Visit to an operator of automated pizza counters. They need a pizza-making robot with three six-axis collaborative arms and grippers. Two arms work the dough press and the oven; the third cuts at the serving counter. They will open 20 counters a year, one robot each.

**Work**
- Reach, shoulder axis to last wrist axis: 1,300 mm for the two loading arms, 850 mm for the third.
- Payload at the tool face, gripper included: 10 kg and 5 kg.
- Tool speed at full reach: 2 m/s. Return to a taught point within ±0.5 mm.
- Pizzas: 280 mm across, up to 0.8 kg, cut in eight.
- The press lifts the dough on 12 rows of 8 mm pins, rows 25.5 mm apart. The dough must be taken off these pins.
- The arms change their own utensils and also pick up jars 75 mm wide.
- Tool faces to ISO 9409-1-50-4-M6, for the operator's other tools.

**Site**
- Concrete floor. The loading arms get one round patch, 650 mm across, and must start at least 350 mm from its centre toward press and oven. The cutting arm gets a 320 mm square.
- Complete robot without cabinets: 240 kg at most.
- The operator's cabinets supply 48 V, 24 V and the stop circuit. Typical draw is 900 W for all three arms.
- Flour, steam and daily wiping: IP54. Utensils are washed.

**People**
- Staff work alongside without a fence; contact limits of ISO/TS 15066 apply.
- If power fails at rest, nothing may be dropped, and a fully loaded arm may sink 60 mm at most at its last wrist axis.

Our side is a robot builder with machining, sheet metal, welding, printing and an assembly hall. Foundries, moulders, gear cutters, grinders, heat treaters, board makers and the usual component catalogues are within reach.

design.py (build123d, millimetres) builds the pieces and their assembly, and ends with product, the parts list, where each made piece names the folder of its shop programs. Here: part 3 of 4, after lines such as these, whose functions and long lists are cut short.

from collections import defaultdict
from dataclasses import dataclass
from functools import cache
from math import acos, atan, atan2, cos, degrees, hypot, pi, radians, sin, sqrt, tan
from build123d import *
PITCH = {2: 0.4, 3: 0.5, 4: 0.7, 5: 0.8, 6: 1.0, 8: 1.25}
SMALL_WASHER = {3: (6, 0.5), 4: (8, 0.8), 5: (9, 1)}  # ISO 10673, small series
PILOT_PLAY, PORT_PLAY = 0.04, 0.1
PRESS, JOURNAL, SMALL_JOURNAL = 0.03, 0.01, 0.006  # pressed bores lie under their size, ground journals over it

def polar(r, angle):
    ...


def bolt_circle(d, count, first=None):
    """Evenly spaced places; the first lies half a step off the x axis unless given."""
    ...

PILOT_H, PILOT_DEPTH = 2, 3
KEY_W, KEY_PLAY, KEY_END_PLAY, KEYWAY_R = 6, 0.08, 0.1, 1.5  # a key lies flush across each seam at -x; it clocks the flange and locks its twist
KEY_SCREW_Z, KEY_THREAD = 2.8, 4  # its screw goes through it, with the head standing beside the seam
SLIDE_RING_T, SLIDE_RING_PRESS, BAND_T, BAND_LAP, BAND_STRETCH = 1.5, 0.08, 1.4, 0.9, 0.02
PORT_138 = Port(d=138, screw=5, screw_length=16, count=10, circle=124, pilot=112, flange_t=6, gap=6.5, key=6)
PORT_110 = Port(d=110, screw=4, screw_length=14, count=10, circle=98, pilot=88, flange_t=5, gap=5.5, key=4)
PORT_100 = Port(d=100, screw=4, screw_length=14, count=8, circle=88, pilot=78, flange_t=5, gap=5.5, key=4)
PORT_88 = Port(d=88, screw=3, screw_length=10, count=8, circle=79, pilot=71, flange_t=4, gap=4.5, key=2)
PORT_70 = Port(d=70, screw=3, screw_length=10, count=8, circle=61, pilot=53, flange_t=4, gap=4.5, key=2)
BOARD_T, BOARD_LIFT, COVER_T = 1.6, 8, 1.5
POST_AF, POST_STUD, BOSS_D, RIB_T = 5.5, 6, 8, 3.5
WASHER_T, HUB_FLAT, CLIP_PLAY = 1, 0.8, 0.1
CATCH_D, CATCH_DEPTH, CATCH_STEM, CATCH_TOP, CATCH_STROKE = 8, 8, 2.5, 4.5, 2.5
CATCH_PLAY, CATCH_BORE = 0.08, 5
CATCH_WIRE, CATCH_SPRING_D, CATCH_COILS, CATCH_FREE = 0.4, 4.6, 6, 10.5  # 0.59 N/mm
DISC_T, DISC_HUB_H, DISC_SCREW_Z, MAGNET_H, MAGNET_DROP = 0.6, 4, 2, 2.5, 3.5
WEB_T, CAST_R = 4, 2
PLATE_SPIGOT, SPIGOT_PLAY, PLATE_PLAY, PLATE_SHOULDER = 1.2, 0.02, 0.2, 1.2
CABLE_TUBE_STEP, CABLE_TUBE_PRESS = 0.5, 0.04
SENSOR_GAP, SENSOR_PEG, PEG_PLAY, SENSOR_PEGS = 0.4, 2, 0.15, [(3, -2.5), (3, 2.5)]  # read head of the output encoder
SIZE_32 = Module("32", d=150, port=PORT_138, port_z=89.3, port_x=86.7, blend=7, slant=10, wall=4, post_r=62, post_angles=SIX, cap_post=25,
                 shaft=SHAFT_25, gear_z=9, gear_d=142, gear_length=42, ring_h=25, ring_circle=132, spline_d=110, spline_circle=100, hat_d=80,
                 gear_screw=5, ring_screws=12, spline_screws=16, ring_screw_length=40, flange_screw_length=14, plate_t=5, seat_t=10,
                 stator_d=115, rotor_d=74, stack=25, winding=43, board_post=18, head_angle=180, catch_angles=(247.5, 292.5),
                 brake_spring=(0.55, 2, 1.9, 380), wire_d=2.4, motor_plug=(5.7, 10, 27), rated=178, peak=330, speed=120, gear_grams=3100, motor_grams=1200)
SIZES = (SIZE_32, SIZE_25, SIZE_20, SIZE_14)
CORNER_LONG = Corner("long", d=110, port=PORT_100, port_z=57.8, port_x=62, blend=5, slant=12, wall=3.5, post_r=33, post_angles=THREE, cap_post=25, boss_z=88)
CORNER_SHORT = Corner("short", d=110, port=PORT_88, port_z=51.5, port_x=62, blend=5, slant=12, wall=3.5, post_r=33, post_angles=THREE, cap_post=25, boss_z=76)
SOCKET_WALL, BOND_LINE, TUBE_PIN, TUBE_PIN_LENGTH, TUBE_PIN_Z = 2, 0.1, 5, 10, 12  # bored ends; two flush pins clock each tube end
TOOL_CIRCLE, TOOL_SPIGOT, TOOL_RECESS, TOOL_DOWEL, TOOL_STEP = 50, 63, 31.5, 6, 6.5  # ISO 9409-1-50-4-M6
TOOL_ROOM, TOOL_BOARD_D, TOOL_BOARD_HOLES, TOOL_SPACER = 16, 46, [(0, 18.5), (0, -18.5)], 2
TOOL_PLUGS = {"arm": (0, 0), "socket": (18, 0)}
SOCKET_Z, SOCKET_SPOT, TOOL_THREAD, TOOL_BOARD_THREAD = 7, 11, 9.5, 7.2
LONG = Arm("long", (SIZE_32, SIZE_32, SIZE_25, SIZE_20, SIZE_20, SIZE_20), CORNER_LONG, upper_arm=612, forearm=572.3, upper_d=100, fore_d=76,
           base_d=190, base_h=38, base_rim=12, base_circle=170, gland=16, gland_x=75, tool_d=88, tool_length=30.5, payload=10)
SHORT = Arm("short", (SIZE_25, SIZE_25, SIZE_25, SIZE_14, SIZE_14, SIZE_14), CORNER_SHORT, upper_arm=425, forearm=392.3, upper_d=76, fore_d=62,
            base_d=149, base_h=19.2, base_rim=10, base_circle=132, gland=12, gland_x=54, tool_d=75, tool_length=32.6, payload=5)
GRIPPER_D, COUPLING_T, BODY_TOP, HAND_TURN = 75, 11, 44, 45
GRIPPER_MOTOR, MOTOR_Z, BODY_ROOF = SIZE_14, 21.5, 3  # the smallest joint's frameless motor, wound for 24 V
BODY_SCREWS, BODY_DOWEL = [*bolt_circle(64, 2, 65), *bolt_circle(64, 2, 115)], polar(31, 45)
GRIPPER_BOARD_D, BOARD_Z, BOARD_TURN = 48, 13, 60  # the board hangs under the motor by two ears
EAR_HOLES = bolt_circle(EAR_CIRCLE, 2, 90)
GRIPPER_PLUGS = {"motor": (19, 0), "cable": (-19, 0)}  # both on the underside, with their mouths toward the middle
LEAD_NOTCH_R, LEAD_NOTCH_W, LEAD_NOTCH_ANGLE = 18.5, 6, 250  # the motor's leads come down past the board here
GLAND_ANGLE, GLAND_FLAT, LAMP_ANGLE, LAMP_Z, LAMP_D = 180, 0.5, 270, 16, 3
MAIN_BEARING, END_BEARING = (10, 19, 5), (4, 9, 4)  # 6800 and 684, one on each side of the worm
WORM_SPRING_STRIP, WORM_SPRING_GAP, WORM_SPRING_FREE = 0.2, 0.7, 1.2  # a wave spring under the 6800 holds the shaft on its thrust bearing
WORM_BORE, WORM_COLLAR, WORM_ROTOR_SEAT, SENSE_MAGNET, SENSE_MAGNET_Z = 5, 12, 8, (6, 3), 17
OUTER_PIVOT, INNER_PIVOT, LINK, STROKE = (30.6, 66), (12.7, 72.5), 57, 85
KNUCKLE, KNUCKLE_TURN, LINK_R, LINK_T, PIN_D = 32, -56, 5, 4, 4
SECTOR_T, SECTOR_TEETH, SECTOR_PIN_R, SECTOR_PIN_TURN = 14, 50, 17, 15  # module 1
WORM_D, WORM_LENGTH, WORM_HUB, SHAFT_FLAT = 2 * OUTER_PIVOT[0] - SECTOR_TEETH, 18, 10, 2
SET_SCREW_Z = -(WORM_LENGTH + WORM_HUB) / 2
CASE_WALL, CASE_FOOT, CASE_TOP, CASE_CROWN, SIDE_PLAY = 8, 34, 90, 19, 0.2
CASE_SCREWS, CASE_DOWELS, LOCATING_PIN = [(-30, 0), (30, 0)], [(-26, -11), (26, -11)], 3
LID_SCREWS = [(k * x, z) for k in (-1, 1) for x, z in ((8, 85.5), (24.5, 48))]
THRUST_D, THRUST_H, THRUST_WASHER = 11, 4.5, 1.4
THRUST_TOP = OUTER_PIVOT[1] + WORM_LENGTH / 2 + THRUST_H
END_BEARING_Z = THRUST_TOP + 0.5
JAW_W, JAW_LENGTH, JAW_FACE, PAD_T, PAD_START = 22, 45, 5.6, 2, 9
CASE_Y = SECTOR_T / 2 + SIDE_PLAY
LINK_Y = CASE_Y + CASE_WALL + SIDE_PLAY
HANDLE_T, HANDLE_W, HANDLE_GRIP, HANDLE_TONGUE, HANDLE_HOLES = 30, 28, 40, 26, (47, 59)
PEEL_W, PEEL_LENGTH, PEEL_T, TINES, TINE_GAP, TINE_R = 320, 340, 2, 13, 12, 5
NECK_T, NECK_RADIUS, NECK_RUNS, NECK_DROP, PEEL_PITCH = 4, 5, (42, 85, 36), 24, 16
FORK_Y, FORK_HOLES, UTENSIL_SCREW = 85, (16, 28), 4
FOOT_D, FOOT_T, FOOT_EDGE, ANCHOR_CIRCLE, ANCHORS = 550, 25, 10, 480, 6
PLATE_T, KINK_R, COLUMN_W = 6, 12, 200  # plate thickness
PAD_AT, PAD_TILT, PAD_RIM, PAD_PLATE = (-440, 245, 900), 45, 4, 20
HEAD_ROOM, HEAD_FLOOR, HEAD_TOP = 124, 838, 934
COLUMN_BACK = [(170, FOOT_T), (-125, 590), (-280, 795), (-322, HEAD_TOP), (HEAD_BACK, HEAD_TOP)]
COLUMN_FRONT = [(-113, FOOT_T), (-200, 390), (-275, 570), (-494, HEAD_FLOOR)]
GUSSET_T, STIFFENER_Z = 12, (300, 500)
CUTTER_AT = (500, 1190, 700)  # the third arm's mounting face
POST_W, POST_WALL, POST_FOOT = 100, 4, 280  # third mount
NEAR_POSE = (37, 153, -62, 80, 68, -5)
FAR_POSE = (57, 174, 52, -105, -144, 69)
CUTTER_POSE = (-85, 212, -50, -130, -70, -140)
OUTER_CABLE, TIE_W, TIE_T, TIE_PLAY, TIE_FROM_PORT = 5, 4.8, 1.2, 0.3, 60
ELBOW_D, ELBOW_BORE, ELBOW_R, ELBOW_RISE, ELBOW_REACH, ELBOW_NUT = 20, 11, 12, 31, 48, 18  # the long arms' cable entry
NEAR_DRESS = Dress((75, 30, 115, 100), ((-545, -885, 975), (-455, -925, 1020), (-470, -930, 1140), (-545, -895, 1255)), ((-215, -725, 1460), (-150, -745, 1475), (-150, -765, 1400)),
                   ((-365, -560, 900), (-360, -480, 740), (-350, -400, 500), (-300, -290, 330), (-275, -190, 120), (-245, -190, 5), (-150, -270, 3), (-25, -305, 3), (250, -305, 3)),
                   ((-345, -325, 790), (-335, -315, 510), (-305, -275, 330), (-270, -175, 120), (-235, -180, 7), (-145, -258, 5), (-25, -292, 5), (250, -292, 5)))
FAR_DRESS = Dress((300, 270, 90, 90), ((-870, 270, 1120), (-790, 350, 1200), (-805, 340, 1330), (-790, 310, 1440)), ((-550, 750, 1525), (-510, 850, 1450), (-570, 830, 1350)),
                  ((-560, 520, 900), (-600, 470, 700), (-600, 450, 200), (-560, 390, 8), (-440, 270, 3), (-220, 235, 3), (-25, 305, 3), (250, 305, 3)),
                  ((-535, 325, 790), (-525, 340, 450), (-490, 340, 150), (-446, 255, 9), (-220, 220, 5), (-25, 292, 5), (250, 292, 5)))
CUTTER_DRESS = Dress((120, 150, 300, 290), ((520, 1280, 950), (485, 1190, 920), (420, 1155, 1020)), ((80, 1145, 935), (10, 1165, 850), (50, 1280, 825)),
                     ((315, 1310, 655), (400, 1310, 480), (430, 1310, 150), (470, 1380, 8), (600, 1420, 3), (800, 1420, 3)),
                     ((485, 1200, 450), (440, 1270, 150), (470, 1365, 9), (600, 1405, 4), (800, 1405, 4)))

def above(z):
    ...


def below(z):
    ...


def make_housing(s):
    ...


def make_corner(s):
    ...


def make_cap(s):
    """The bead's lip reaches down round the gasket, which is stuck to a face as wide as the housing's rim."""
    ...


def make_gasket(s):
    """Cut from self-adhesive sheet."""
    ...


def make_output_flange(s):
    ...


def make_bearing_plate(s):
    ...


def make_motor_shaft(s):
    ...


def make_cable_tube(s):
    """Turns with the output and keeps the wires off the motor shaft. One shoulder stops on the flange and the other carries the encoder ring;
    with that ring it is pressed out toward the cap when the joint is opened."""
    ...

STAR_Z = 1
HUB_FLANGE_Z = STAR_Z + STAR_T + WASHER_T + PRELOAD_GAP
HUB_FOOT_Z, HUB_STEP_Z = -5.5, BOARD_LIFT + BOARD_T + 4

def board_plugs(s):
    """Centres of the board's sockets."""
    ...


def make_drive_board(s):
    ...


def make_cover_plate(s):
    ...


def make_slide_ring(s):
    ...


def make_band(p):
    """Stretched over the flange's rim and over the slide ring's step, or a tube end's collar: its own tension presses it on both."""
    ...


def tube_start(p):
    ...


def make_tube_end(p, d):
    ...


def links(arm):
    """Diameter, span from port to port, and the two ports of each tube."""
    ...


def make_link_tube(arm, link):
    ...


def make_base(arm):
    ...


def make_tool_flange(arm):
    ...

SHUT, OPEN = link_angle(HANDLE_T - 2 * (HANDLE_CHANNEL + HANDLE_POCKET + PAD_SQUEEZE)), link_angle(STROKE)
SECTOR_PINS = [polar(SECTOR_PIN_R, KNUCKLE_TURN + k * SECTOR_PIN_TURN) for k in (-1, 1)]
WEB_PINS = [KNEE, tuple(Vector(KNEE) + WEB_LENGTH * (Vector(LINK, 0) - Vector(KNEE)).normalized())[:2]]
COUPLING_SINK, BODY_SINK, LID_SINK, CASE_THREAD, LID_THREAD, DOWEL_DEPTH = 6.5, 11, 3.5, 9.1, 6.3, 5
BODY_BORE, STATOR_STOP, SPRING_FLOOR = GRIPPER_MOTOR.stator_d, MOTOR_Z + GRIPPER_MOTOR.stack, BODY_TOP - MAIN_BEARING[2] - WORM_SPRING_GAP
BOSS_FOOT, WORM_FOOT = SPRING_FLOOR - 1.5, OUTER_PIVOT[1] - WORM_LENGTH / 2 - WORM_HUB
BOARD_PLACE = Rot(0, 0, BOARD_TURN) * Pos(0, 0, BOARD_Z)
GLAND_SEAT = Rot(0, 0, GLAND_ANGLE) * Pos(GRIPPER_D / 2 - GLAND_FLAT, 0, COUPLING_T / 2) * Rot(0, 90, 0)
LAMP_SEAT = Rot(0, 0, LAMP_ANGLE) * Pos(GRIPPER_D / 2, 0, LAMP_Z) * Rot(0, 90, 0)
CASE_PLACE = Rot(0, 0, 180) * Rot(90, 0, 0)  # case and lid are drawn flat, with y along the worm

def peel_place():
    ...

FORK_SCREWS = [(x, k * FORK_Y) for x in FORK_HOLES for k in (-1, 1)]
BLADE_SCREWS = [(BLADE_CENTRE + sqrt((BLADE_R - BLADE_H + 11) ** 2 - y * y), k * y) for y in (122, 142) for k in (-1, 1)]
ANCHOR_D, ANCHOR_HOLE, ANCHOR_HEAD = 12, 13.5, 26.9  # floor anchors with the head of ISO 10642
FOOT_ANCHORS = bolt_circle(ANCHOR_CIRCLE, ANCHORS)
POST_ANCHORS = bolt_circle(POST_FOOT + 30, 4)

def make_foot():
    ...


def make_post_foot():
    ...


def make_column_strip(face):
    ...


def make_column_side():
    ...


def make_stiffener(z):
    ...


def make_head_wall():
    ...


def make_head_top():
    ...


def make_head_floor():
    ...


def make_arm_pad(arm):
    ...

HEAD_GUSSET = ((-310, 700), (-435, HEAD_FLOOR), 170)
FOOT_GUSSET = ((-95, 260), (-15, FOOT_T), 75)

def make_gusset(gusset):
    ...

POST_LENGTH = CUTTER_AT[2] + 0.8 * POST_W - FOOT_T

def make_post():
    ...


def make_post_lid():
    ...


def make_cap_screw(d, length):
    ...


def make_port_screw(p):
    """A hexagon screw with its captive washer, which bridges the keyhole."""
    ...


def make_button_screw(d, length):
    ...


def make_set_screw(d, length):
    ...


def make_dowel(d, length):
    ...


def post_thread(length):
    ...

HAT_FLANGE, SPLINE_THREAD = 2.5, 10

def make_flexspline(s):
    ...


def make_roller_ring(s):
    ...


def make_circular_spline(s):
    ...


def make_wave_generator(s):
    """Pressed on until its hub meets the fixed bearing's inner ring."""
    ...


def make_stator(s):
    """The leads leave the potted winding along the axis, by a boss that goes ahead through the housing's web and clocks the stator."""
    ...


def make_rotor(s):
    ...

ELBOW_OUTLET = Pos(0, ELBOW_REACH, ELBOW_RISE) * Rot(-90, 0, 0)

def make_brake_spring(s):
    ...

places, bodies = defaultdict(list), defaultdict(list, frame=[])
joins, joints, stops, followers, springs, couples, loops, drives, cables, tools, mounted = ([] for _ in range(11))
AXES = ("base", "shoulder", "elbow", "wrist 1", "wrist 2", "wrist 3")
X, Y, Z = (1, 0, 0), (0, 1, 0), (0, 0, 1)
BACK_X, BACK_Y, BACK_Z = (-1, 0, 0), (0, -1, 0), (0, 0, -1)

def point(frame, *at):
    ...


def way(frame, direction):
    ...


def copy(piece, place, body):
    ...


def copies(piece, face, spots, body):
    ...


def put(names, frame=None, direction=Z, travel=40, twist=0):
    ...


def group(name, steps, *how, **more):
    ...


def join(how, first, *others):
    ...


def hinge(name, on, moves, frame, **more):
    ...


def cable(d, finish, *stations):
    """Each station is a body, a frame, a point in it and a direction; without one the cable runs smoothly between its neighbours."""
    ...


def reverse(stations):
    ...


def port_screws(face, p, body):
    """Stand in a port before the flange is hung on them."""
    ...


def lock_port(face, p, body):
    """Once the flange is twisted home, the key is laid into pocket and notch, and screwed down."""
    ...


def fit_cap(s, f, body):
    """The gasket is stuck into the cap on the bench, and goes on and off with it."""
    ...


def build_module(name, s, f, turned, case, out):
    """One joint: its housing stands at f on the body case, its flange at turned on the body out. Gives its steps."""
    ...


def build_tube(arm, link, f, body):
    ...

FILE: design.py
def build_gripper(name, f, palm):
    """One worm, on the motor's own shaft, turns the sectors of both fingers. Gives the steps."""
    spin, flat = name + " gripper", f * CASE_PLACE
    body, lamp = copy("Gripper body", f, palm), copy("Gripper lamp", f * LAMP_SEAT, palm)
    stator, rotor, shaft = copy("Gripper stator", f, palm), copy("Gripper rotor", f, spin), copy("Worm shaft", f, spin)
    worm, magnet = copy("Gripper worm", f * above(OUTER_PIVOT[1]), spin), copy("Gripper encoder magnet", f * above(SENSE_MAGNET_Z), spin)
    main, end = ([copy(f"Bearing {number} outer ring", f * above(z), palm), copy(f"Bearing {number} inner ring", f * above(z), spin)]
                 for number, z in ((6800, BODY_TOP - MAIN_BEARING[2]), (684, END_BEARING_Z)))
    thrust = [copy(f"Thrust bearing {which} washer", f * above(THRUST_TOP - THRUST_H), carrier) for which, carrier in (("shaft", spin), ("housing", palm))]
    case, lid = copy("Gear case", flat, palm), copy("Gear case lid", flat * above(CASE_Y), palm)
    dowels = copies("Locating pin", f * above(BODY_TOP - DOWEL_DEPTH), CASE_DOWELS, palm)
    hub_face = f * Pos(SHAFT_FLAT + 3, 0, OUTER_PIVOT[1] + SET_SCREW_Z) * Rot(0, 90, 0)
    join("glue", body, lamp, stator)
    join("glue", shaft, rotor, magnet)
    join("press", shaft, main[1], end[1])
    join("press", body, *dowels)
    # Empty, the jaws shut fully, 490 degrees further; here the range runs from 85 mm open to the handle
    hinge(spin, palm, spin, f * above(BODY_TOP), range=[-round((SHUT - OPEN) * SECTOR_TEETH), 0])
    drives.append({"joint": spin, "by": [stator, rotor], "rated": 0.5, "peak": 1.4, "speed": 4000, "brake": False})
    gears = [put(body), put(lamp, f * LAMP_SEAT), put(stator, f, BACK_Z), put(dowels, f), put(copy("Worm wave spring", f * above(SPRING_FLOOR), palm), f),
             *group(name + " worm", [put(shaft), put(main, f, BACK_Z), put(worm, f), put(copy("Worm set screw", hub_face, spin), hub_face), put(thrust, f), put(end, f)], f),
             put(rotor, f, BACK_Z), put(magnet, f, BACK_Z), put(case, f, Z, 50),
             put(copies("Gripper body screw", f * below(COUPLING_T + BODY_SINK), CASE_SCREWS, palm), f, BACK_Z, 50)]
    fingers = [put(lid, flat), put(copies("Socket screw M3", flat * above(CASE_Y + CASE_WALL - LID_SINK), LID_SCREWS, palm), flat)]
    for side, hand in ((flat, "lower"), (flat * Rot(0, 180, 0), "upper")):
        knuckle, tip, rocker = (f"{name} {hand} {what}" for what in ("knuckle", "jaw", "inner link"))
        outer, inner = (side * Pos(*pivot) * Rot(0, 0, SHUT) for pivot in (OUTER_PIVOT, INNER_PIVOT))
        jaw = inner * Pos(LINK, 0) * Rot(0, 0, -SHUT)
        sector = copy(f"Worm sector {hand}", side * Pos(*OUTER_PIVOT, -SECTOR_T / 2), knuckle)
        pivot, web = copy("Finger pivot pin", outer * above(-15), palm), copy("Finger web", outer * above(-SECTOR_T / 2), knuckle)
        outer_links = [copy("Finger outer link", outer * above(z), knuckle) for z in (SECTOR_T / 2, -SECTOR_T / 2 - LINK_T)]
        pins = copies("Finger link pin", outer * above(-SECTOR_T / 2 - LINK_T), [*SECTOR_PINS, *WEB_PINS, (LINK, 0)], knuckle)
        inner_links = [copy("Finger inner link", inner * above(z), rocker) for z in (LINK_Y, -LINK_Y - LINK_T)]
        stubs = [copy("Finger stub pin", inner * above(z), rocker) for z in (LINK_Y + LINK_T - 12, -LINK_Y - LINK_T)]
        cross_pin, fingertip = copy("Fingertip pin", inner * Pos(LINK, 0, -20), rocker), copy("Fingertip", jaw, tip)
        pad = copy("Jaw pad", jaw * Plane((-JAW_FACE, 0, 0), x_dir=Y, z_dir=BACK_X).location, tip)
        join("press", case, pivot)
        join("press", sector, *pins[:2])
        join("press", web, *pins[2:4])
        join("press", cross_pin, *inner_links)
        join("glue", fingertip, pad)
        for outer_link, inner_link, stub in zip(outer_links, inner_links, stubs):
            join("press", outer_link, *pins)
            join("press", inner_link, stub)
        hinge(knuckle, palm, knuckle, outer)
        hinge(tip, knuckle, tip, outer * Pos(LINK, 0))
        hinge(rocker, palm, rocker, inner)
        loops.append({"between": [rocker, tip], "at": point(jaw, 0, 0, 0), "axis": way(jaw, Z)})
        couples.append({"follows": knuckle, "drive": spin, "ratio": 1 / SECTOR_TEETH, "between": [sector, worm]})
        # Each sector turns a little along its teeth as it slides into the worm
        gears += [put(pivot, flat), {**put(sector, flat, Z, 25), "lead": round(pi * SECTOR_TEETH * WORM_D), "at": point(outer, 0, 0, 0)}]
        fingers += [*group(knuckle + " finger", [put(web), put(outer_links[0], side), put(outer_links[1], side, BACK_Z), put(pins[2:4], side)], side, X), put(pins[:2], side),
                    *group(tip + " tip", [put(fingertip), put(pad, side, BACK_X)], side, Y), put(pins[4], side),
                    put(inner_links[0], side), put(inner_links[1], side, BACK_Z), put([stubs[0], cross_pin], side), put(stubs[1], side, BACK_Z)]
    # The motor is plugged in on the bench, at the hand's open end, and stays so when the hand is changed
    deck = f * BOARD_PLACE
    return [*gears, *fingers, put(copy("Gripper board", deck, palm), f, BACK_Z), put(copies("Gripper board screw", deck * below(0), EAR_HOLES, palm), f, BACK_Z)]


def build_utensil(kind, f, body):
    handle, holes = copy("Utensil handle", f, body), [(x, 0) for x in HANDLE_HOLES]
    carrier, blade, face, screws = ("Peel neck", "Peel", f * peel_place(), FORK_SCREWS) if kind == "peel" else ("Blade frame", "Blade", f, BLADE_SCREWS)
    return [put(handle), put(copy(carrier, f, body), f), put(copies("Handle screw", f * above(NECK_T), holes, body), f),
            put(copy(blade, face * above(-PEEL_T), body), face, BACK_Z), put(copies("Utensil screw with thread lock", face * below(-PEEL_T), screws, body), face, BACK_Z)]


# Wires in the order in which they lie side by side: colour, socket, pin
HARNESS = (("red", "power", -1), ("black", "power", 1), ("black", "bus", -1), ("white", "bus", 1))
HARNESS_LANES = (-1.3, -3.8, -5.7, -7)  # across the board's notch
BUS_WIRE, PLUG_H, LOW_SOCKET_DEPTH, LOW_SOCKET_PITCH = 1.2, 1, 7, 2
SHEATH_END, SLACK_R, SLACK_COIL = 12, 10, ((80, 1), (160, -2), (240, -2), (320, 0), (375, 2), (450, 5), (540, 7))  # radii in the coupling; degrees from its gland, and height


def plug_pin(s, kind, side, pin):
    x, y = board_plugs(s)[f"{kind} {side}"]
    pitch = 2 if kind == "bus" else 3.96 if s.wire_d < 2 and side == "in" else 5
    return x, y + pin * pitch / 2


def plug_top(s, kind):
    """Where the wires leave a mated plug, and may begin to bend."""
    return s.board_top + {"motor": s.motor_plug[2], "power": 18 if s.wire_d > 2 else 16.5, "bus": 11}[kind]


def arch(s, f, body, start, end, z):
    """Up at one place, across, and down at the other."""
    a, b = Vector(*start, z), Vector(*end, z)
    across, bend = (b - a).normalized(), min(3.5 * s.wire_d + 0.5, (b - a).length / 2)
    tops = [a + across * bend, b - across * bend] if (b - a).length > 2 * bend + 2 else [(a + b) / 2]
    return [(body, f, tuple(a), Z), *[(body, f, tuple(top + Vector(0, 0, bend)), tuple(across)) for top in tops], (body, f, tuple(b), BACK_Z)]


def wire_by_bore(s, f, case, out, k):
    """From the output face up the cable tube, over the cover plate and down into its socket."""
    _, kind, pin = HARNESS[k]
    u, v = polar(s.wire_d * 0.85, 45 + 90 * k)
    x, y = plug_pin(s, kind, "in", pin)
    return [(out, f, (u, v, 1), Z), *arch(s, f, case, (u, v), (x, y), max(s.cover_z + 1, plug_top(s, kind))), (case, f, (x, y, s.board_top + PLUG_H), BACK_Z)]


def down_the_notch(s, f, case, kind, socket, lane):
    """From a socket over the board's edge and down beside the motor sleeve."""
    contact = s.motor_plug[1] if kind == "motor" else PLUG_H
    return [(case, f, (*socket, s.board_top + contact), Z), *arch(s, f, case, socket, (s.inner_r - s.wire_d, lane), plug_top(s, kind))]


def wire_by_port(s, f, case, k):
    """From its socket out through the middle of the side port."""
    _, kind, pin = HARNESS[k]
    lane, x = HARNESS_LANES[k], s.inner_r - s.wire_d
    bend = 3.5 * s.wire_d
    return [*down_the_notch(s, f, case, kind, plug_pin(s, kind, "out", pin), lane), (case, f, (x, lane, s.port_z + bend + 2), BACK_Z)]


def wire_module(s, f, case):
    """The three phases rise through the web and pass under the board to its notch; the output encoder's lead drops to the board."""
    x, y = board_plugs(s)["motor"]
    for k, colour in enumerate(("blue", "yellow", "green")):
        lane, leaves = (s.inner_r - s.wire_d, (k + 0.6) * s.wire_d * 1.05), (s.lead_r, (k - 1) * s.wire_d * 1.05)
        across, middle = Vector(leaves) - Vector(lane), (Vector(*lane, s.boss_z) + Vector(*leaves, s.ceiling + WEB_T - 1)) / 2
        cable(s.wire_d, colour + " plastic", *down_the_notch(s, f, case, "motor", (x, y + (k - 1) * s.motor_plug[0]), lane[1]), (case, f, (*lane, s.boss_z), BACK_Z),
              (case, f, tuple(middle), tuple(across.normalized())), (case, f, (*leaves, s.ceiling + WEB_T - 1), BACK_Z))
    start, (x, y) = s.shaft.magnet_d / 2 + SENSOR_GAP + 5, board_plugs(s)["encoder"]
    across = Vector(x, y - start - 4).normalized()
    cable(1, "white plastic", (case, f, (0, start, s.cover_z - 2), Y), (case, f, (x - 5 * across.X, y - 5 * across.Y, s.cover_z - 2), tuple(across)),
          (case, f, (x, y, s.cover_z - 7), BACK_Z), (case, f, (x, y, s.board_top + PLUG_H), BACK_Z))


def arm_frames(arm, base, pose):
    """The frames of the six modules, of the elbow corner and of the tool flange."""
    m, turn = arm.modules, [Rot(0, 0, q) for q in pose]
    j1 = base * above(arm.base_h) * turn[0]
    j2 = j1 * m[0].port_place * turn[1]
    j3 = j2 * Pos(arm.upper_arm, 0, m[1].port_z - m[2].port_z) * Rot(0, 0, 180)
    corner = j3 * turn[2] * below(0)
    j4 = corner * Pos(arm.forearm, 0, arm.corner.port_z - m[3].port_z) * Rot(0, 0, 180)
    j5 = j4 * turn[3] * m[4].port_place.inverse()
    j6 = j5 * turn[4] * m[5].port_place.inverse()
    return [j1, j2, j3, j4, j5, j6], corner, j6 * turn[5] * below(0)


def build_arm(name, arm, base, pose, slack, utensil, pad):
    m, c = arm.modules, arm.corner
    frames, corner, flange = arm_frames(arm, base, pose)
    axes = [f"{name} {axis}" for axis in AXES]
    chain = ["frame", *axes]
    cases = [chain[1], chain[2], *chain[2:6]]
    outs = [chain[0], chain[1], *chain[3:7]]
    turned = [f * Rot(0, 0, -q if k < 2 else q) for k, (f, q) in enumerate(zip(frames, pose))]
    ports = [f * s.port_place for f, s in zip(frames, m)]
    modules = []
    for k, (s, f) in enumerate(zip(m, frames)):
        # There are no hard stops: within these ranges it is the controller that keeps the links off each other and off the mounts
        middle, swing = (180 if pose[k] > 0 else -180, 160) if k == 2 else (0, 360)
        hinge(axes[k], chain[k], chain[k + 1], f * above(s.plate_z - s.ring_h / 2), range=[middle - swing - pose[k], middle + swing - pose[k]])
        modules.append(build_module(axes[k], s, f, turned[k], cases[k], outs[k]))
        modules[k].append(port_screws(ports[k], s.port, cases[k]))
        wire_module(s, f, cases[k])

    # Base, then outward: the wires are passed through, and each flange, with a film of anaerobic sealant on its face, is hung on the screws of a port and twisted home.
    # Its band is rolled back while a thin torque spanner tightens them (M3 1.0, M4 2.4, M5 6 N m); the order leaves out the wires and this tightening
    dowels = copies("Base dowel", base * above(-14), arm.dowels, "frame")
    join("press", pad, *dowels)
    gland = base * Pos(arm.gland_x, 0, arm.gland_z) * Rot(0, 90, 0)
    entry, outlet, sheath = ("Elbow cable gland", gland * ELBOW_OUTLET, (-ELBOW_NUT, 5)) if arm is LONG else ("Cable gland M12", gland, (-8, 30))
    corner_port = corner * c.port_place
    steps = [put(dowels, base), *group(name + " foot", [put(copy(f"Base {arm.name}", base, "frame")), put(copy(entry, gland, "frame"), gland)], base),
             put(copies("Base bolt", base * above(arm.base_rim), arm.bolts, "frame"), base), port_screws(turned[0], m[0].port, "frame")]
    corner_steps = [put(copy(f"Elbow corner {c.name}", corner, axes[2])), put(copies(f"Hex post {c.cap_post}", corner * above(c.boss_z), c.posts, axes[2]), corner),
                    port_screws(turned[2], c.face, axes[2]), port_screws(corner_port, c.port, axes[2])]
    board_face, socket = flange * below(TOOL_ROOM), flange * Pos(arm.tool_d / 2 - 1, 0, SOCKET_Z) * Rot(0, 90, 0)
    tool_flange = copy(f"Tool flange {arm.name}", flange, axes[5])
    flange_steps = [put(tool_flange), put(copies("Board spacer", board_face, TOOL_BOARD_HOLES, axes[5]), board_face),
                    put(copy("Tool board", board_face * above(TOOL_SPACER), axes[5]), board_face),
                    put(copies("Socket screw M3", board_face * above(TOOL_SPACER + BOARD_T), TOOL_BOARD_HOLES, axes[5]), board_face),
                    put(copy("Tool socket", socket, axes[5]), socket), port_screws(turned[5], m[5].port, axes[5])]
    seats = [(turned[0], m[0].port, "frame"), *[(ports[k], m[k].port, cases[k]) for k in (0, 1, 2)], (turned[2], c.face, axes[2]), (corner_port, c.port, axes[2]),
             *[(ports[k], m[k].port, cases[k]) for k in (3, 4, 5)], (turned[5], m[5].port, axes[5])]
    units = [("base joint", modules[0], turned[0]), ("shoulder joint", modules[1], turned[1]), ("upper arm", build_tube(arm, "Upper arm", ports[1], axes[1]), ports[1]),
             ("elbow joint", modules[2], ports[2] * below(0)), ("corner", corner_steps, corner), ("forearm", build_tube(arm, "Forearm", corner_port, axes[2]), corner_port),
             *[(f"{AXES[k]} joint", modules[k], ports[k] * below(0)) for k in (3, 4, 5)], ("tool flange", flange_steps, flange)]
    for (title, inside, face), (port, p, body) in zip(units, seats):
        steps += [*group(f"{name} {title}", inside, face, Z, 20, twist=p.twist), *lock_port(port, p, body)]
    for s, f, body in (*zip(m, frames, cases), (c, corner, axes[2])):
        steps += fit_cap(s, f, body)

    # Gripper and utensil
    face = flange * above(arm.tool_length)
    hand = face * Rot(0, 0, HAND_TURN)
    dowel, coupling = copy("Tool dowel", face * Pos(TOOL_CIRCLE / 2, 0, -5), axes[5]), copy("Gripper coupling", face, axes[5])
    pin = copy("Locating pin", hand * Pos(*BODY_DOWEL, COUPLING_T - DOWEL_DEPTH), axes[5])
    join("press", tool_flange, dowel)
    join("press", coupling, pin)
    gripper_steps = build_gripper(name, hand, axes[5])
    grip_z = INNER_PIVOT[1] + LINK * sin(radians(SHUT)) + PAD_START
    utensil_steps = build_utensil(utensil, hand * Plane((0, 0, grip_z), x_dir=Z, z_dir=X).location, name + " lower jaw")
    steps += [put(dowel, face), *group(name + " coupling", [put(coupling), put(pin, face), put(copy("Gripper cable gland", face * GLAND_SEAT * Rot(0, 0, 90), axes[5]), face * GLAND_SEAT)], face),
              put(copies("Coupling screw with thread lock", face * above(COUPLING_T - COUPLING_SINK), bolt_circle(TOOL_CIRCLE, 4), axes[5]), face),
              *group(name + " hand", gripper_steps, hand), put(copies("Gripper body screw", hand * above(BODY_TOP - BODY_SINK), BODY_SCREWS, axes[5]), hand),
              *group(f"{name} {utensil}", utensil_steps, hand)]
    tools.append({"on": tool_flange, "at": point(face, 0, 0, 0), "payload_kg": arm.payload})

    # The four wires, from board to board. The thick pair runs as far as the first wrist's fuse.
    # The wrists' bores are narrower than a plug: each lead is threaded on the bench, and its contacts are then pushed into the plug's shell
    for k, (colour, kind, pin) in enumerate(HARNESS):
        bore = [wire_by_bore(s, f, case, out, k) for s, f, case, out in zip(m, frames, cases, outs)]
        side = [wire_by_port(s, f, case, k) for s, f, case in zip(m, frames, cases)]
        u, v = polar(1.9, 45 + 90 * k)
        mouth = lambda i: [(cases[i], ports[i], (u, v - 4, 2), Z)]
        bend = [("frame", outlet, (u, v, z), BACK_Z) for z in (-ELBOW_NUT, ELBOW_R - ELBOW_REACH)] + [("frame", gland, (u, v, ELBOW_RISE - ELBOW_R), BACK_Z)] if arm is LONG else []
        runs = [(0, [*bend, ("frame", gland, (u, v, -8), BACK_Z), ("frame", base, (14, v, arm.gland_z - 3 - u), BACK_X), *bore[0]]), (1, side[0] + bore[1]),
                (2, side[1] + mouth(1) + reverse(side[2] + mouth(2))),
                (2, [*reverse(bore[2]), (axes[2], corner, (u, v, 15), Z), (axes[2], corner_port, (u, v, -15), Z), *reverse(side[3] + mouth(3))]),
                (4, reverse(side[4] + bore[3])), (5, reverse(side[5] + bore[4])),
                (5, [*reverse(bore[5]), (axes[5], flange, (u, -v, TOOL_ROOM - TOOL_SPACER - BOARD_T - PLUG_H), Z)])]
        for fed, stations in runs:
            cable(m[fed].wire_d if kind == "power" else BUS_WIRE, colour + " plastic", *stations)
    x, y = TOOL_PLUGS["socket"]
    cable(BUS_WIRE, "grey plastic", (axes[5], socket, (0, 0, -7), BACK_Z), (axes[5], flange, (x + 4, y, SOCKET_Z - 0.5), BACK_X),
          (axes[5], flange, (x, y, TOOL_ROOM - TOOL_SPACER - BOARD_T - PLUG_H), Z))
    wire_gripper(face, axes[5])
    cable(arm.gland / 2, "#77797c plastic", *[("frame", outlet, (0, 0, z), Z) for z in sheath], *hanging("frame", slack.base_drop))
    return steps + dress(arm, slack, axes, {"Upper arm": ports[1], "Forearm": corner_port}, face)


def wire_gripper(face, palm):
    """The three phases come down through the board's notch and turn into their socket. The outer cable's four cores lie in a coil in the coupling's bore:
    with these 90 mm the hand is held clear of the coupling while their plug is pushed in or pulled."""
    deck, z = face * Rot(0, 0, HAND_TURN) * BOARD_PLACE, -PLUG_H
    notch, x = deck * Rot(0, 0, LEAD_NOTCH_ANGLE) * Pos(LEAD_NOTCH_R + 2, 0), GRIPPER_PLUGS["motor"][0]
    winding = MOTOR_Z - (GRIPPER_MOTOR.winding - GRIPPER_MOTOR.stack) / 2 - BOARD_Z
    for k, colour in enumerate(("blue", "yellow", "green")):
        side, lane = 1.5 * (k - 1), LOW_SOCKET_PITCH * (1.5 - k)
        cable(BUS_WIRE, colour + " plastic", (palm, notch, (0, side, winding), BACK_Z), (palm, notch, (0, side, 2), BACK_Z), (palm, notch, (-4, side, -2), BACK_X),
              (palm, notch, (-10, side, -2), BACK_X), (palm, deck, (3, lane, -2), X), (palm, deck, (x - LOW_SOCKET_DEPTH, lane, z), X), (palm, deck, (x, lane, z), X))
    x = GRIPPER_PLUGS["cable"][0]
    for k, (colour, _, _) in enumerate(HARNESS):
        (u, v), lane = polar(1, 45 + 90 * k), LOW_SOCKET_PITCH * (1.5 - k)
        coil = [(palm, face * Rot(0, 0, GLAND_ANGLE + angle), (SLACK_R - u, 0, height + v), Y) for angle, height in SLACK_COIL]
        cable(BUS_WIRE, colour + " plastic", (palm, face * Rot(0, 0, GLAND_ANGLE), (SHEATH_END, u, COUPLING_T / 2 + v), BACK_X), *coil,
              (palm, deck, (3 + lane / 2, lane / 2 - 5, v - 5), Y), (palm, deck, (-2, lane, -4), BACK_X), (palm, deck, (x + LOW_SOCKET_DEPTH, lane, z), BACK_X), (palm, deck, (x, lane, z), BACK_X))

def hanging(body, points):
    return [(body, Pos(), p, None) for p in points]


def dress(arm, slack, axes, tubes, face):
    """Ties the gripper's cable along the outside of the arm, with a loop at the wrist and the elbow, and lays it to the floor.
    The controller's joint limits are set to the slack of these loops."""
    steps, along = [], {}
    for link, body, (outer, inner) in (("Forearm", axes[2], slack.ties[:2]), ("Upper arm", axes[1], slack.ties[2:])):
        d, span, *_ = links(arm)[link]
        tube, r = f"{link} tube {arm.name}", (d + OUTER_CABLE) / 2 + TIE_PLAY
        ends = [tubes[link] * Rot(0, 0, angle) * above(z) for angle, z in ((outer, span - TIE_FROM_PORT), (inner, TIE_FROM_PORT))]
        ties = [copy(f"Cable tie {d}", end * above(-TIE_W / 2), body) for end in ends]
        join("tie", f"{tube}-{len(places[tube])}", *ties)
        steps.append({"put": ties, "in_place": "tied"})
        along[link] = [(body, ends[0], (r, 0, 0), BACK_Z), (body, tubes[link], (*polar(r + 10, (outer + inner) / 2), span / 2), None), (body, ends[1], (r, 0, 0), BACK_Z)]
    cable(OUTER_CABLE, "#8d8f92 plastic", *[(axes[5], face * GLAND_SEAT, (0, 0, z), Z) for z in (SHEATH_END + GLAND_FLAT - GRIPPER_D / 2, 16)],
          *hanging(axes[4], slack.wrist_loop[:1]), *hanging(axes[3], slack.wrist_loop[1:-1]), *hanging(axes[2], slack.wrist_loop[-1:]), *along["Forearm"],
          *hanging(axes[2], slack.elbow_loop[:1]), *hanging(axes[1], slack.elbow_loop[1:]), *along["Upper arm"], *hanging(axes[0], slack.drop[:1]), *hanging("frame", slack.drop[1:]))
    return steps


def anchor(foot, stand, spots):
    mounted.append(foot)
    return put(copies("Anchor screw", stand * above(FOOT_T), spots, "frame"), stand)


def build_pedestal():
    """Gives the steps, and the frames and copies of the near and the far pad. All seams are MAG welds."""
    world, upright, x = Pos(), Plane.XZ.location, PAD_AT[0]
    foot = copy("Pedestal foot", world, "frame")
    sides = [copy("Column side", Pos(0, y) * upright, "frame") for y in (COLUMN_W / 2, PLATE_T - COLUMN_W / 2)]
    front, back = copy("Column front", world, "frame"), copy("Column back", world, "frame")
    stiffeners = [copy(f"Column stiffener {level}", above(z), "frame") for level, z in zip(("lower", "upper"), STIFFENER_Z)]
    floor, top = copy("Head floor", Pos(x, 0, HEAD_FLOOR), "frame"), copy("Head top", Pos(x, 0, HEAD_TOP - PLATE_T), "frame")
    walls = [copy("Head wall", Plane((at, 0, 0), x_dir=Z, z_dir=X).location, "frame") for at in (x + HEAD_ROOM / 2, x - HEAD_ROOM / 2 - PLATE_T)]
    faces = [Pos(x, k * PAD_AT[1], PAD_AT[2]) * Rot(-k * PAD_TILT, 0, 0) * Rot(0, 0, k * 90) for k in (-1, 1)]
    pads = [copy("Arm pad long", face, "frame") for face in faces]
    steps = [put(foot), put(sides[0], world), put(stiffeners, world, BACK_Y, 200), put(front, world, BACK_Y, 200), put(back, world, BACK_Y, 200), put(sides[1], world, BACK_Y, 200),
             *group("head", [put(floor), put(walls[0], world, X), put(walls[1], world, BACK_X), put(top, world), *[put(pad, face) for pad, face in zip(pads, faces)]], world, BACK_X, 250)]
    for piece, gusset, root in (("Head gusset", HEAD_GUSSET, floor), ("Foot gusset", FOOT_GUSSET, foot)):
        (x0, z0), (x1, z1), _ = gusset
        along = Vector(x1 - x0, 0, z1 - z0)
        for k, side in zip((1, -1), sides):
            rib = copy(piece, Plane((x0, k * COLUMN_W / 2, z0), x_dir=along, z_dir=along.cross(Vector(0, k, 0))).location * above(-GUSSET_T / 2), "frame")
            join("weld", rib, side, root)
            steps.append(put(rib, world, X if root == floor else (0, k, 0), 220))
    for side in sides:
        join("weld", side, foot, front, back, floor, walls[0])
    for wall in walls:
        join("weld", wall, floor, top, *pads)
    for pad in pads:
        join("weld", pad, floor, top)
    join("weld", back, walls[0])
    join("weld", sides[0], *stiffeners)
    join("weld", foot, front, back)
    join("weld", front, floor, *stiffeners)
    return steps + [anchor(foot, world, FOOT_ANCHORS)], faces, pads


def build_mount():
    """The third arm's post behind the serving counter."""
    x, y, z = CUTTER_AT
    stand, face = Pos(x + PAD_PLATE + POST_W / 2, y, 0), Pos(x, y, z) * Rot(0, -90, 0) * Rot(0, 0, 180)
    foot, post = copy("Post foot", stand, "frame"), copy("Post", stand * above(FOOT_T), "frame")
    lid, pad = copy("Post lid", stand * above(FOOT_T + POST_LENGTH), "frame"), copy("Arm pad short", face, "frame")
    join("weld", post, foot, lid, pad)
    return [*group("third mount", [put(foot), put(post, stand), put(lid, stand), put(pad, face)], stand), anchor(foot, stand, POST_ANCHORS)], face, pad


# ======== Parts list. Every screw goes in with medium thread lock, of a food grade at the utensils
CAP_SCREW_LENGTH = 6
FASTENERS = {
    "Reducer screw M3": ("ISO4762", 3, 25), "Reducer screw M4": ("ISO4762", 4, 35), "Reducer screw M5": ("ISO4762", 5, 40),
    "Socket screw M3": ("ISO4762", 3, 10), "Socket screw M4": ("ISO4762", 4, 12), "Socket screw M5": ("ISO4762", 5, 14),
    "Base bolt": ("ISO4762", 8, 25), "Coupling screw with thread lock": ("ISO4762", 6, 12), "Gripper body screw": ("ISO4762", 4, 30),
    **{f"Key screw {p.key + KEY_THREAD}": ("ISO4762", 3, p.key + KEY_THREAD) for p in (PORT_138, PORT_110, PORT_88)},
    "Gripper board screw": ("ISO7380", 3, 8),
    "Handle screw": ("ISO7380", 5, 12), "Utensil screw with thread lock": ("ISO7380", UTENSIL_SCREW, 6),
    "Worm set screw": ("ISO4026", 3, 3), "Encoder set screw": ("ISO4026", 2, 3),
    "Base dowel": ("ISO2338", 8, 20), "Tool dowel": ("ISO2338", 6, 12), "Finger pivot pin": ("ISO2338", 4, 30), "Locating pin": ("ISO2338", LOCATING_PIN, 2 * DOWEL_DEPTH),
    "Finger link pin": ("ISO2338", 4, 22), "Finger stub pin": ("ISO2338", 4, 12), "Fingertip pin": ("ISO2338", 4, 40), "Tube pin": ("ISO2338", TUBE_PIN, TUBE_PIN_LENGTH),
}


def make_fastener(name):
    standard, d, length = FASTENERS[name]
    return {"ISO4762": make_cap_screw, "ISO7380": make_button_screw, "ISO4026": make_set_screw, "ISO2338": make_dowel}[standard](d, length)


def parts_list():
    pieces = {}
    grey, white, black, bright = "#66686b paint", "#ececea paint", "black anodised", "aluminium"

    def made(material, finish, *names):
        pieces.update({name: {"folder": name.lower().replace(" ", "_"), "material": material, "finish": finish} for name in names})

    def bought(name, what, material, finish, grams, **more):
        pieces[name] = {"bought": what, "material": material, "finish": finish, "grams": round(grams, 1), **more}

    def thread(d, spot, z0, z1, male=False, pitch=None):
        return {"male": male, "d": d, "pitch": pitch or PITCH[d], "from": [*spot, z0], "to": [*spot, z1]}

    def side_thread(d, x0, x1, z):
        return {"male": False, "d": d, "pitch": PITCH[d], "from": [x0, 0, z], "to": [x1, 0, z]}

    made("mild steel S235", white, "Pedestal foot", "Column side", "Column front", "Column back", "Column stiffener lower", "Column stiffener upper", "Head floor",
         "Head top", "Head wall", "Head gusset", "Foot gusset", "Arm pad long", "Arm pad short", "Post foot", "Post", "Post lid")
    made("aluminium 6061-T6", black, "Gripper coupling", "Gripper body", "Gear case", "Gear case lid", "Finger outer link", "Finger inner link", "Finger web", "Fingertip")
    made("aluminium 6061-T6", bright, "Utensil handle")
    made("phosphor bronze", "black oxide", "Worm sector lower", "Worm sector upper")
    made("silicone", "black rubber", "Jaw pad")
    made("stainless steel 304", "blackened steel", "Peel neck", "Blade frame")
    made("aluminium 5052-H32", "dark grey anodised", "Peel")
    made("stainless steel 420", "blackened steel", "Blade")
    made("alloy steel 42CrMo4", "steel", "Catch pin", "Worm shaft")
    made("FR4", "green plastic", "Tool board", "Gripper board")
    for arm in (LONG, SHORT):
        made("aluminium 6061-T6", bright, f"Base {arm.name}", f"Tool flange {arm.name}")
        made("aluminium A356", grey, f"Elbow corner {arm.name}")
        for link, (d, _, *ends) in links(arm).items():
            made("aluminium 6061-T6", bright, f"{link} tube {arm.name}", *[f"Tube end {p.d}x{d}" for p in ends])
            made("rubber NBR", "black rubber", *[f"Band {p.d}" for p in ends])
            bought(f"Cable tie {d}", f"cable tie 4.8 x {4 * d}", "PA6", "white plastic", 2, flexible=True)
    for s in (*SIZES, CORNER_LONG, CORNER_SHORT):
        made("PA12", grey, f"Cap {s.name}")
        made("foam", "black rubber", f"Cap gasket {s.name}")
    for s in SIZES:
        a, n, p = s.shaft, s.name, s.port
        made("aluminium A356", grey, f"Housing {n}")
        made("aluminium 7075-T6", bright, f"Output flange {n}")
        made("aluminium 6061-T6", bright, f"Bearing plate {n}", f"Cable tube {n}")
        made("aluminium 5052-H32", bright, f"Cover plate {n}")
        made("alloy steel 42CrMo4", "steel", f"Motor shaft {n}", f"Brake hub {a.d}")
        made("spring steel", "blackened steel", f"Brake star {a.d}")
        made("phosphor bronze", "bronze", f"Friction washer {a.d}")
        made("stainless steel 304", "steel", f"Port key {p.key}")
        made("PTFE", "#c9cbcd plastic", f"Slide ring {n}")
        made("FR4", "green plastic", f"Drive board {n}")
        motor = f"frameless servo motor {s.stator_d}x{s.stack}, 48 V"
        reducer = f"strain wave reducer size {n} ratio 100, hollow hat type with crossed roller bearing"
        bought(f"Stator {n}", motor, "copper", "copper", 0.76 * s.motor_grams)
        bought(f"Rotor {n}", motor, "steel", "blackened steel", 0.24 * s.motor_grams)
        bought(f"Flexspline {n}", reducer, "steel", "steel", 0.08 * s.gear_grams)
        bought(f"Crossed roller ring {n}", reducer, "steel", "steel", 0.39 * s.gear_grams)
        bought(f"Wave generator {n}", reducer, "steel", "steel", 0.1 * s.gear_grams)
        bought(f"Circular spline {n}", reducer, "steel", "steel", 0.43 * s.gear_grams,
               threads=[thread(s.gear_screw, p, s.gear_z, s.gear_z + SPLINE_THREAD) for p in s.spline_holes])
        for track, outside, width in (a.flange_seal, a.plate_seal):
            bought(f"Shaft seal {track}", f"radial shaft lip seal {track}x{outside}x{width} NBR", "rubber NBR", "black rubber", 1.5)
        bought(f"Bearing circlip {a.bearing_d}", f"two-turn spiral retaining ring without lugs, radial wall {a.spiral_wall}, for the circlip groove of a {a.bearing_d} bore",
               "spring steel", "blackened steel", a.bearing_d ** 2 / 400, flexible=True)
        k = a.solenoid
        solenoid = f"open frame push solenoid actuator {k.depth}x{k.width}x{k.height}, 48 V pulse, {k.ohms} ohms, 1 W holding, {CATCH_STROKE} mm stroke, board mounting"
        bought(f"Brake solenoid {k.height}", solenoid, "steel", "zinc steel", k.depth * k.width * k.height / 190)
        bought(f"Brake solenoid plunger {k.height}", solenoid, "steel", "steel", k.height / 5)
        bought(f"Bearing wave spring {a.bearing_d}", f"wave spring washer for a {a.bearing_d} bore, strip {a.wave_strip}, free height 2.3", "spring steel", "steel", a.bearing_d * a.wave_strip / 24, flexible=True)
        strip, _, free, newtons = s.brake_spring
        bought(f"Brake wave spring {n}", f"wave spring washer for a {a.seat} shaft, strip {strip}, free height {free}, {newtons} N at {s.wave_height}", "spring steel", "steel",
               strip * (a.washer_d ** 2 - a.seat ** 2) / 165, flexible=True)
        bought(f"Cable tube guide {a.tube}", f"slit clip bearing, bore {a.tube}, for {COVER_T} sheet", "acetal (POM)", "black plastic", 0.2, flexible=True)
        bought(f"Port screw M{p.screw}", f"hexagon screw with captive washer, ISO 10644 M{p.screw}x{p.screw_length} 10.9", "steel", "zinc steel", p.screw ** 3 / 30,
               threads=[thread(p.screw, (0, 0), 0, SMALL_WASHER[p.screw][1] - p.screw_length, True)])
        bought(f"Retaining ring {a.seat}", f"circlip DIN 471 {a.seat}x{a.clip_t}", "spring steel", "blackened steel", a.seat ** 2 / 400, flexible=True)
        bought(f"Motor encoder disc {a.disc_d}", f"optical encoder disc {a.disc_d} mm, {a.lines} lines and index, on a hub", "aluminium", "chrome", 6,
               threads=[side_thread(2, a.seat / 2 + 2, a.seat / 2 - 1, DISC_SCREW_Z)])
        bought(f"Output encoder ring {a.tube}", f"absolute encoder magnet ring {a.tube}x{a.magnet_d}x{MAGNET_H}", "ferrite", "blackened steel", a.magnet_d / 9)
    bought("Catch spring", f"compression spring {CATCH_WIRE} x {CATCH_SPRING_D}, {CATCH_COILS} active coils, free length {CATCH_FREE}", "spring steel", "steel", 0.1)
    pieces.update({f"Bearing {number} {which} ring": {"bought": f"BEARING {number}"} for number in (6805, 6804, 6802, 684) for which in ("inner", "outer")})
    # The gripper's main bearing keeps flour and steam from the motor. Its seals aren't drawn
    for which, grams in (("inner", 2), ("outer", 3.5)):
        bought(f"Bearing 6800 {which} ring", "deep groove ball bearing 6800-2RS, 10x19x5, with rubber seals on both sides", "bearing steel 100Cr6", "steel", grams)
    # The seal under the cap screw's head isn't drawn
    bought("Cap screw", f"button head sealing screw M3x{CAP_SCREW_LENGTH}, with a seal under its head", "stainless steel", "steel", 0.5, threads=[thread(3, (0, 0), 0, -CAP_SCREW_LENGTH, True)])
    bought("Motor encoder head", "optical encoder fork head 3.3 V, board mounting", "PBT-GF30", "#4b3a32 plastic", 2)
    bought("Output encoder head", "absolute magnetic encoder read head 3.3 V, SPI", "FR4", "black plastic", 1)
    bought("Tool socket", "M8 panel socket, 8 pins", "brass", "chrome", 5, threads=[thread(8, (0, 0), 0, -7, True, 1)])
    pieces["Cable gland M12"] = {"bought": f"GLAND M{SHORT.gland}"}
    bought("Elbow cable gland", f"90 degree elbow cable gland for 5 to 10 mm, thread M{LONG.gland}x1.5", "PA6", "#77797c plastic", 22, threads=[thread(LONG.gland, (0, 0), 0, -8, True, 1.5)])
    bought("Anchor screw", f"countersunk floor anchor M{ANCHOR_D}", "stainless steel", "steel", 32)
    bought("Board spacer", "nylon spacer 3.2x6x2", "PA6", "white plastic", 0.1)
    motor = f"frameless servo motor {GRIPPER_MOTOR.stator_d}x{GRIPPER_MOTOR.stack}, 24 V"
    bought("Gripper stator", motor, "copper", "copper", 0.76 * GRIPPER_MOTOR.motor_grams)
    bought("Gripper rotor", motor, "steel", "blackened steel", 70)
    bought("Gripper encoder magnet", "encoder magnet {}x{} N35, magnetised across".format(*SENSE_MAGNET), "steel", "chrome", 0.6)
    bought("Gripper worm", "worm module 1, one start, right hand, bore 5, length 28 +-0.05, hardened and ground", "steel", "steel", 17,
           threads=[side_thread(3, WORM_D / 2, SHAFT_FLAT, SET_SCREW_Z)])
    for which, grams in (("shaft", 1.1), ("housing", 0.7)):
        bought(f"Thrust bearing {which} washer", f"thrust ball bearing F5-11M, {WORM_BORE}x{THRUST_D}x{THRUST_H}", "bearing steel 100Cr6", "steel", grams)
    bought("Worm wave spring", f"wave spring washer for a {MAIN_BEARING[1]} bore, free height {WORM_SPRING_FREE}, 20 N at {WORM_SPRING_GAP}", "spring steel", "steel", 0.2, flexible=True)
    bought("Gripper cable gland", "clamping cable gland for 3 to 5 mm, thread M8x1.25", "PA6", "black plastic", 1.5, threads=[thread(8, (0, 0), 0, -6, True)])
    bought("Gripper lamp", "blue 3 mm light pipe", "PC", "#2040ff plastic", 0.2)
    for length in (6, 12, 18, 25):
        bought(f"Hex post {length}", f"hexagon post M3x{length}, male and female", "steel", "zinc steel", 0.2 * length,
               threads=[thread(3, (0, 0), 0, -POST_STUD, True), thread(3, (0, 0), length, length - post_thread(length))])
    for name, (standard, d, length) in FASTENERS.items():
        pieces[name] = {"bought": f"{standard} {'' if standard == 'ISO2338' else 'M'}{d}x{length}"}
    for name in ("Handle screw", "Utensil screw with thread lock"):  # A2: they meet food, and are washed with the utensils
        pieces[name]["material"] = "stainless steel 304"
    return {name: piece for name, piece in pieces.items() if places[name]}


def tolerances():
    """Every fit has its band, and the lengths that set a spring or a seal have their limits; the rest is ISO 2768-mK."""
    # At assembly a reamer goes through each sector with its links, and each tube with its ends; their programs ream each alone to that size
    table = {"together": [["Finger outer link", piece] for piece in ("Worm sector lower", "Worm sector upper", "Finger web")]}

    def state(piece, *features):
        table[piece] = {"general": "ISO 2768-mK", "features": list(features)}

    def fit(d, z, band, frame=Pos()):
        return {"at": point(frame, 0, 0, z), "d": round(d, 3), "size": band}

    def level(y, z, limit, frame=Pos()):
        return {"at": point(frame, 0, y, z), "place": limit}

    def flanks(frame, z, width=KEY_W):
        return [level(k * width / 2, z, KEY_PLAY / 4, frame) for k in (-1, 1)]

    def port(face, p):
        return [fit(p.pilot, -PILOT_H, "H8", face), *flanks(face * p.key_seat * Pos(1, 0), p.key / 2)]

    def flange(p):
        return [fit(p.pilot - PORT_PLAY, -PILOT_H / 2, "h8"), *flanks(p.key_seat * Pos(KEY_SCREW_Z + 1, 0), p.key / 2)]

    for s in SIZES:
        a, n, p, front = s.shaft, s.name, s.port, s.seat_z - 1.5
        state(f"Housing {n}", fit(s.gear_d, front, "H7"), fit(s.stator_d, s.stack_z + 1, "H8"), fit(a.bearing_d, s.ceiling + 2, "H7"),
              *[fit(CATCH_D, s.catch_z - 2, "H7", Pos(*c)) for c in s.catches], *port(s.port_place, p), level(s.r - s.wall / 2, s.rim_z, 0.1))
        state(f"Bearing plate {n}", fit(s.spline_d + 2 - SPIGOT_PLAY, s.plate_z - 0.4, "h6"), fit(a.bearing_d, front, "H7"), fit(s.gear_d - PLATE_PLAY, front, "h9"),
              fit(a.plate_seal[1], s.seat_z + PLATE_SHOULDER + 1, "H8"), fit(a.bore_groove, s.clip_z + 0.5, "H12"))
        state(f"Output flange {n}", *flange(p), fit(s.hat_d + 2 - PILOT_PLAY, s.gear_z + 0.5, "h7"), fit(a.flange_seal[1], s.seal_z + 1, "H8"), fit(a.tube - CABLE_TUBE_PRESS, 0, "H7"))
        state(f"Motor shaft {n}", fit(a.flange_seal[0], s.gear_z, "h8"), fit(a.d + JOURNAL, front, "js5"), fit(a.rotor_seat, s.stack_z, "h8"), fit(a.d + JOURNAL, s.ceiling + 2, "js5"))
        state(f"Cable tube {n}", fit(a.tube, 0, "js7" if a.tube > 10 else "h7"), fit(a.tube, s.cover_z, "h8"))
        state(f"Slide ring {n}", fit(s.gear_d + SLIDE_RING_PRESS, s.nose + 1, "js9"))
        state(f"Brake hub {a.d}", fit(a.d - PRESS, 0, "H6"), fit(a.seat - 2, HUB_STEP_Z + 1, "h8"), fit(a.clip_groove, -0.5, "h11"),
              level(a.washer_d / 2 - 1, HUB_FLANGE_Z, 0.03), level((a.seat + a.clip_groove) / 4, STAR_Z - WASHER_T - a.clip_t, 0.03))
        state(f"Port key {p.key}", *flanks(Pos(KEY_SCREW_Z, 0), p.key / 2, KEY_W - KEY_PLAY))
    state("Catch pin", fit(CATCH_D - CATCH_PLAY, -2, "h7"))
    for arm in (LONG, SHORT):
        c = arm.corner
        state(f"Base {arm.name}", *port(above(arm.base_h), arm.modules[0].port))
        state(f"Elbow corner {c.name}", *port(below(0), c.face), *port(c.port_place, c.port), level(c.r - c.wall / 2, c.rim_z, 0.1))
        state(f"Tool flange {arm.name}", *port(below(0), arm.modules[5].port), fit(TOOL_SPIGOT, arm.tool_length - 2, "h8"), fit(TOOL_RECESS, arm.tool_length - 2, "H7"))
        for link, (d, span, *ends) in links(arm).items():
            tube, socket = f"{link} tube {arm.name}", d - 2 * SOCKET_WALL
            state(tube, fit(socket, tube_start(ends[0]) + 3, "H10"), fit(socket, span - tube_start(ends[1]) - 3, "H10"))
            for p in dict.fromkeys(ends):
                table["together"].append([tube, f"Tube end {p.d}x{d}"])
                state(f"Tube end {p.d}x{d}", *flange(p), fit(socket - 2 * BOND_LINE, tube_start(p) + 3, "h9"))
    state("Gripper coupling", fit(TOOL_RECESS - PILOT_PLAY, -2, "h7"), fit(BODY_BORE - PORT_PLAY, COUPLING_T + 0.5, "h8"))
    state("Gripper body", fit(BODY_BORE, MOTOR_Z, "H8"), fit(MAIN_BEARING[1], BODY_TOP - 2, "H7"), level(MAIN_BEARING[1] / 2 - 0.7, SPRING_FLOOR, 0.03), level(BODY_BORE / 2, BODY_TOP, 0.03))
    state("Worm shaft", fit(MAIN_BEARING[0] + JOURNAL, BODY_TOP - 2, "h5"), fit(WORM_BORE, OUTER_PIVOT[1], "h6"), fit(END_BEARING[0] + SMALL_JOURNAL, END_BEARING_Z + 2, "h5"),
          fit(WORM_ROTOR_SEAT, MOTOR_Z, "h8"), *[level(WORM_COLLAR / 2 - 0.5, z, 0.03) for z in (BODY_TOP, WORM_FOOT)])
    state("Gear case", fit(END_BEARING[1], END_BEARING_Z + 2, "H7", CASE_PLACE.inverse()),
          *[level(y, z, 0.03, CASE_PLACE.inverse()) for y, z in ((0.3 - THRUST_D / 2, THRUST_TOP), (-CASE_Y - CASE_WALL / 2, BODY_TOP))])
    return table


def placed(name, piece):
    return [place * piece for place in places[name]]


def move(seconds, **arms):
    return {"move": {f"{arm} {axis}": value for arm, values in arms.items() for axis, value in zip(AXES, values)}, "seconds": seconds}


def show():
    lifted, before_press, under_dough, with_dough = (-10, -16, 0, -15, 10, 2), (44, 11, -28, 2, -26, 18), (29, 19, -36, 2, -12, 15), (28, 17, -37, -2, -11, 15)
    blade_up, blade_down, first_cut, cut_step = (-54, 24, -85, -128, 29), (-59, 16, -69, -121, 34), -190, 45
    steps = [move(0.6, near=lifted, far=(-37, 34, 3, 14, 22, 20), cutter=(-25, -5, -28, -63, 33, -70)),
             move(0.8, near=before_press, far=(-100, 47, 3, -57, -10, 29), cutter=(*blade_up, first_cut)),
             move(0.8, near=under_dough, far=(-160, 13, -7, -12, -11, -78))]
    for k, near in enumerate((None, before_press, lifted, (0,) * 6)):
        if near:
            steps.append(move(0.8, near=near, cutter=(*blade_up, first_cut + k * cut_step)))
        steps += [move(0.25, near=near or with_dough, cutter=blade_down), move(0.25, cutter=blade_up)]
    return steps


if __name__ == "__main__":
    order, (near_face, far_face), (near_pad, far_pad) = build_pedestal()
    mount_steps, cutter_face, cutter_pad = build_mount()
    order += mount_steps
    order += build_arm("near", LONG, near_face, NEAR_POSE, NEAR_DRESS, "peel", near_pad)
    order += build_arm("far", LONG, far_face, FAR_POSE, FAR_DRESS, "peel", far_pad)
    order += build_arm("cutter", SHORT, cutter_face, CUTTER_POSE, CUTTER_DRESS, "blade", cutter_pad)

    assembly = Compound(children=[
        *placed("Pedestal foot", make_foot()),  # Pedestal foot
        *placed("Column side", make_column_side()),  # Column side
        *placed("Column front", make_column_strip(COLUMN_FRONT)),  # Column front
        *placed("Column back", make_column_strip(COLUMN_BACK)),  # Column back
        *placed("Column stiffener lower", make_stiffener(STIFFENER_Z[0])),  # Column stiffener lower
        *placed("Column stiffener upper", make_stiffener(STIFFENER_Z[1])),  # Column stiffener upper
        *placed("Head floor", make_head_floor()),  # Head floor
        *placed("Head top", make_head_top()),  # Head top
        *placed("Head wall", make_head_wall()),  # Head wall
        *placed("Head gusset", make_gusset(HEAD_GUSSET)),  # Head gusset
        *placed("Foot gusset", make_gusset(FOOT_GUSSET)),  # Foot gusset
        *placed("Post foot", make_post_foot()),  # Post foot
        *placed("Post", make_post()),  # Post
        *placed("Post lid", make_post_lid()),  # Post lid
        *placed("Arm pad long", make_arm_pad(LONG)),  # Arm pad long
        *placed("Base long", make_base(LONG)),  # Base long
        *placed("Upper arm tube long", make_link_tube(LONG, "Upper arm")),  # Upper arm tube long
        *placed("Tube end 138x100", make_tube_end(PORT_138, LONG.upper_d)),  # Tube end 138x100
        *placed("Tube end 110x100", make_tube_end(PORT_110, LONG.upper_d)),  # Tube end 110x100
        *placed("Forearm tube long", make_link_tube(LONG, "Forearm")),  # Forearm tube long
        *placed("Tube end 100x76", make_tube_end(PORT_100, LONG.fore_d)),  # Tube end 100x76
        *placed("Tube end 88x76", make_tube_end(PORT_88, LONG.fore_d)),  # Tube end 88x76
        *placed("Elbow corner long", make_corner(CORNER_LONG)),  # Elbow corner long
        *placed("Cap long", make_cap(CORNER_LONG)),  # Cap long
        *placed("Cap gasket long", make_gasket(CORNER_LONG)),  # Cap gasket long
        *placed("Tool flange long", make_tool_flange(LONG)),  # Tool flange long
        *placed("Arm pad short", make_arm_pad(SHORT)),  # Arm pad short
        *placed("Base short", make_base(SHORT)),  # Base short
        *placed("Upper arm tube short", make_link_tube(SHORT, "Upper arm")),  # Upper arm tube short
        *placed("Tube end 110x76", make_tube_end(PORT_110, SHORT.upper_d)),  # Tube end 110x76
        *placed("Forearm tube short", make_link_tube(SHORT, "Forearm")),  # Forearm tube short
        *placed("Tube end 88x62", make_tube_end(PORT_88, SHORT.fore_d)),  # Tube end 88x62
        *placed("Tube end 70x62", make_tube_end(PORT_70, SHORT.fore_d)),  # Tube end 70x62
        *placed("Elbow corner short", make_corner(CORNER_SHORT)),  # Elbow corner short
        *placed("Cap short", make_cap(CORNER_SHORT)),  # Cap short
        *placed("Cap gasket short", make_gasket(CORNER_SHORT)),  # Cap gasket short
        *placed("Tool flange short", make_tool_flange(SHORT)),  # Tool flange short
        *placed("Band 138", make_band(PORT_138)),  # Band 138
        *placed("Band 110", make_band(PORT_110)),  # Band 110
        *placed("Band 100", make_band(PORT_100)),  # Band 100
        *placed("Band 88", make_band(PORT_88)),  # Band 88
        *placed("Band 70", make_band(PORT_70)),  # Band 70
        *placed("Housing 32", make_housing(SIZE_32)),  # Housing 32
        *placed("Cap 32", make_cap(SIZE_32)),  # Cap 32
        *placed("Cap gasket 32", make_gasket(SIZE_32)),  # Cap gasket 32
        *placed("Output flange 32", make_output_flange(SIZE_32)),  # Output flange 32
        *placed("Bearing plate 32", make_bearing_plate(SIZE_32)),  # Bearing plate 32
        *placed("Motor shaft 32", make_motor_shaft(SIZE_32)),  # Motor shaft 32
        *placed("Cable tube 32", make_cable_tube(SIZE_32)),  # Cable tube 32
        *placed("Slide ring 32", make_slide_ring(SIZE_32)),  # Slide ring 32
        *placed("Drive board 32", make_drive_board(SIZE_32)),  # Drive board 32
        *placed("Cover plate 32", make_cover_plate(SIZE_32)),  # Cover plate 32
        *placed("Stator 32", make_stator(SIZE_32)),  # Stator 32
        *placed("Rotor 32", make_rotor(SIZE_32)),  # Rotor 32
        *placed("Flexspline 32", make_flexspline(SIZE_32)),  # Flexspline 32
        *placed("Crossed roller ring 32", make_roller_ring(SIZE_32)),  # Crossed roller ring 32
        *placed("Circular spline 32", make_circular_spline(SIZE_32)),  # Circular spline 32
        *placed("Wave generator 32", make_wave_generator(SIZE_32)),  # Wave generator 32
        *placed("Brake wave spring 32", make_brake_spring(SIZE_32)),  # Brake wave spring 32
        *placed("Port screw M5", make_port_screw(PORT_138)),  # Port screw M5
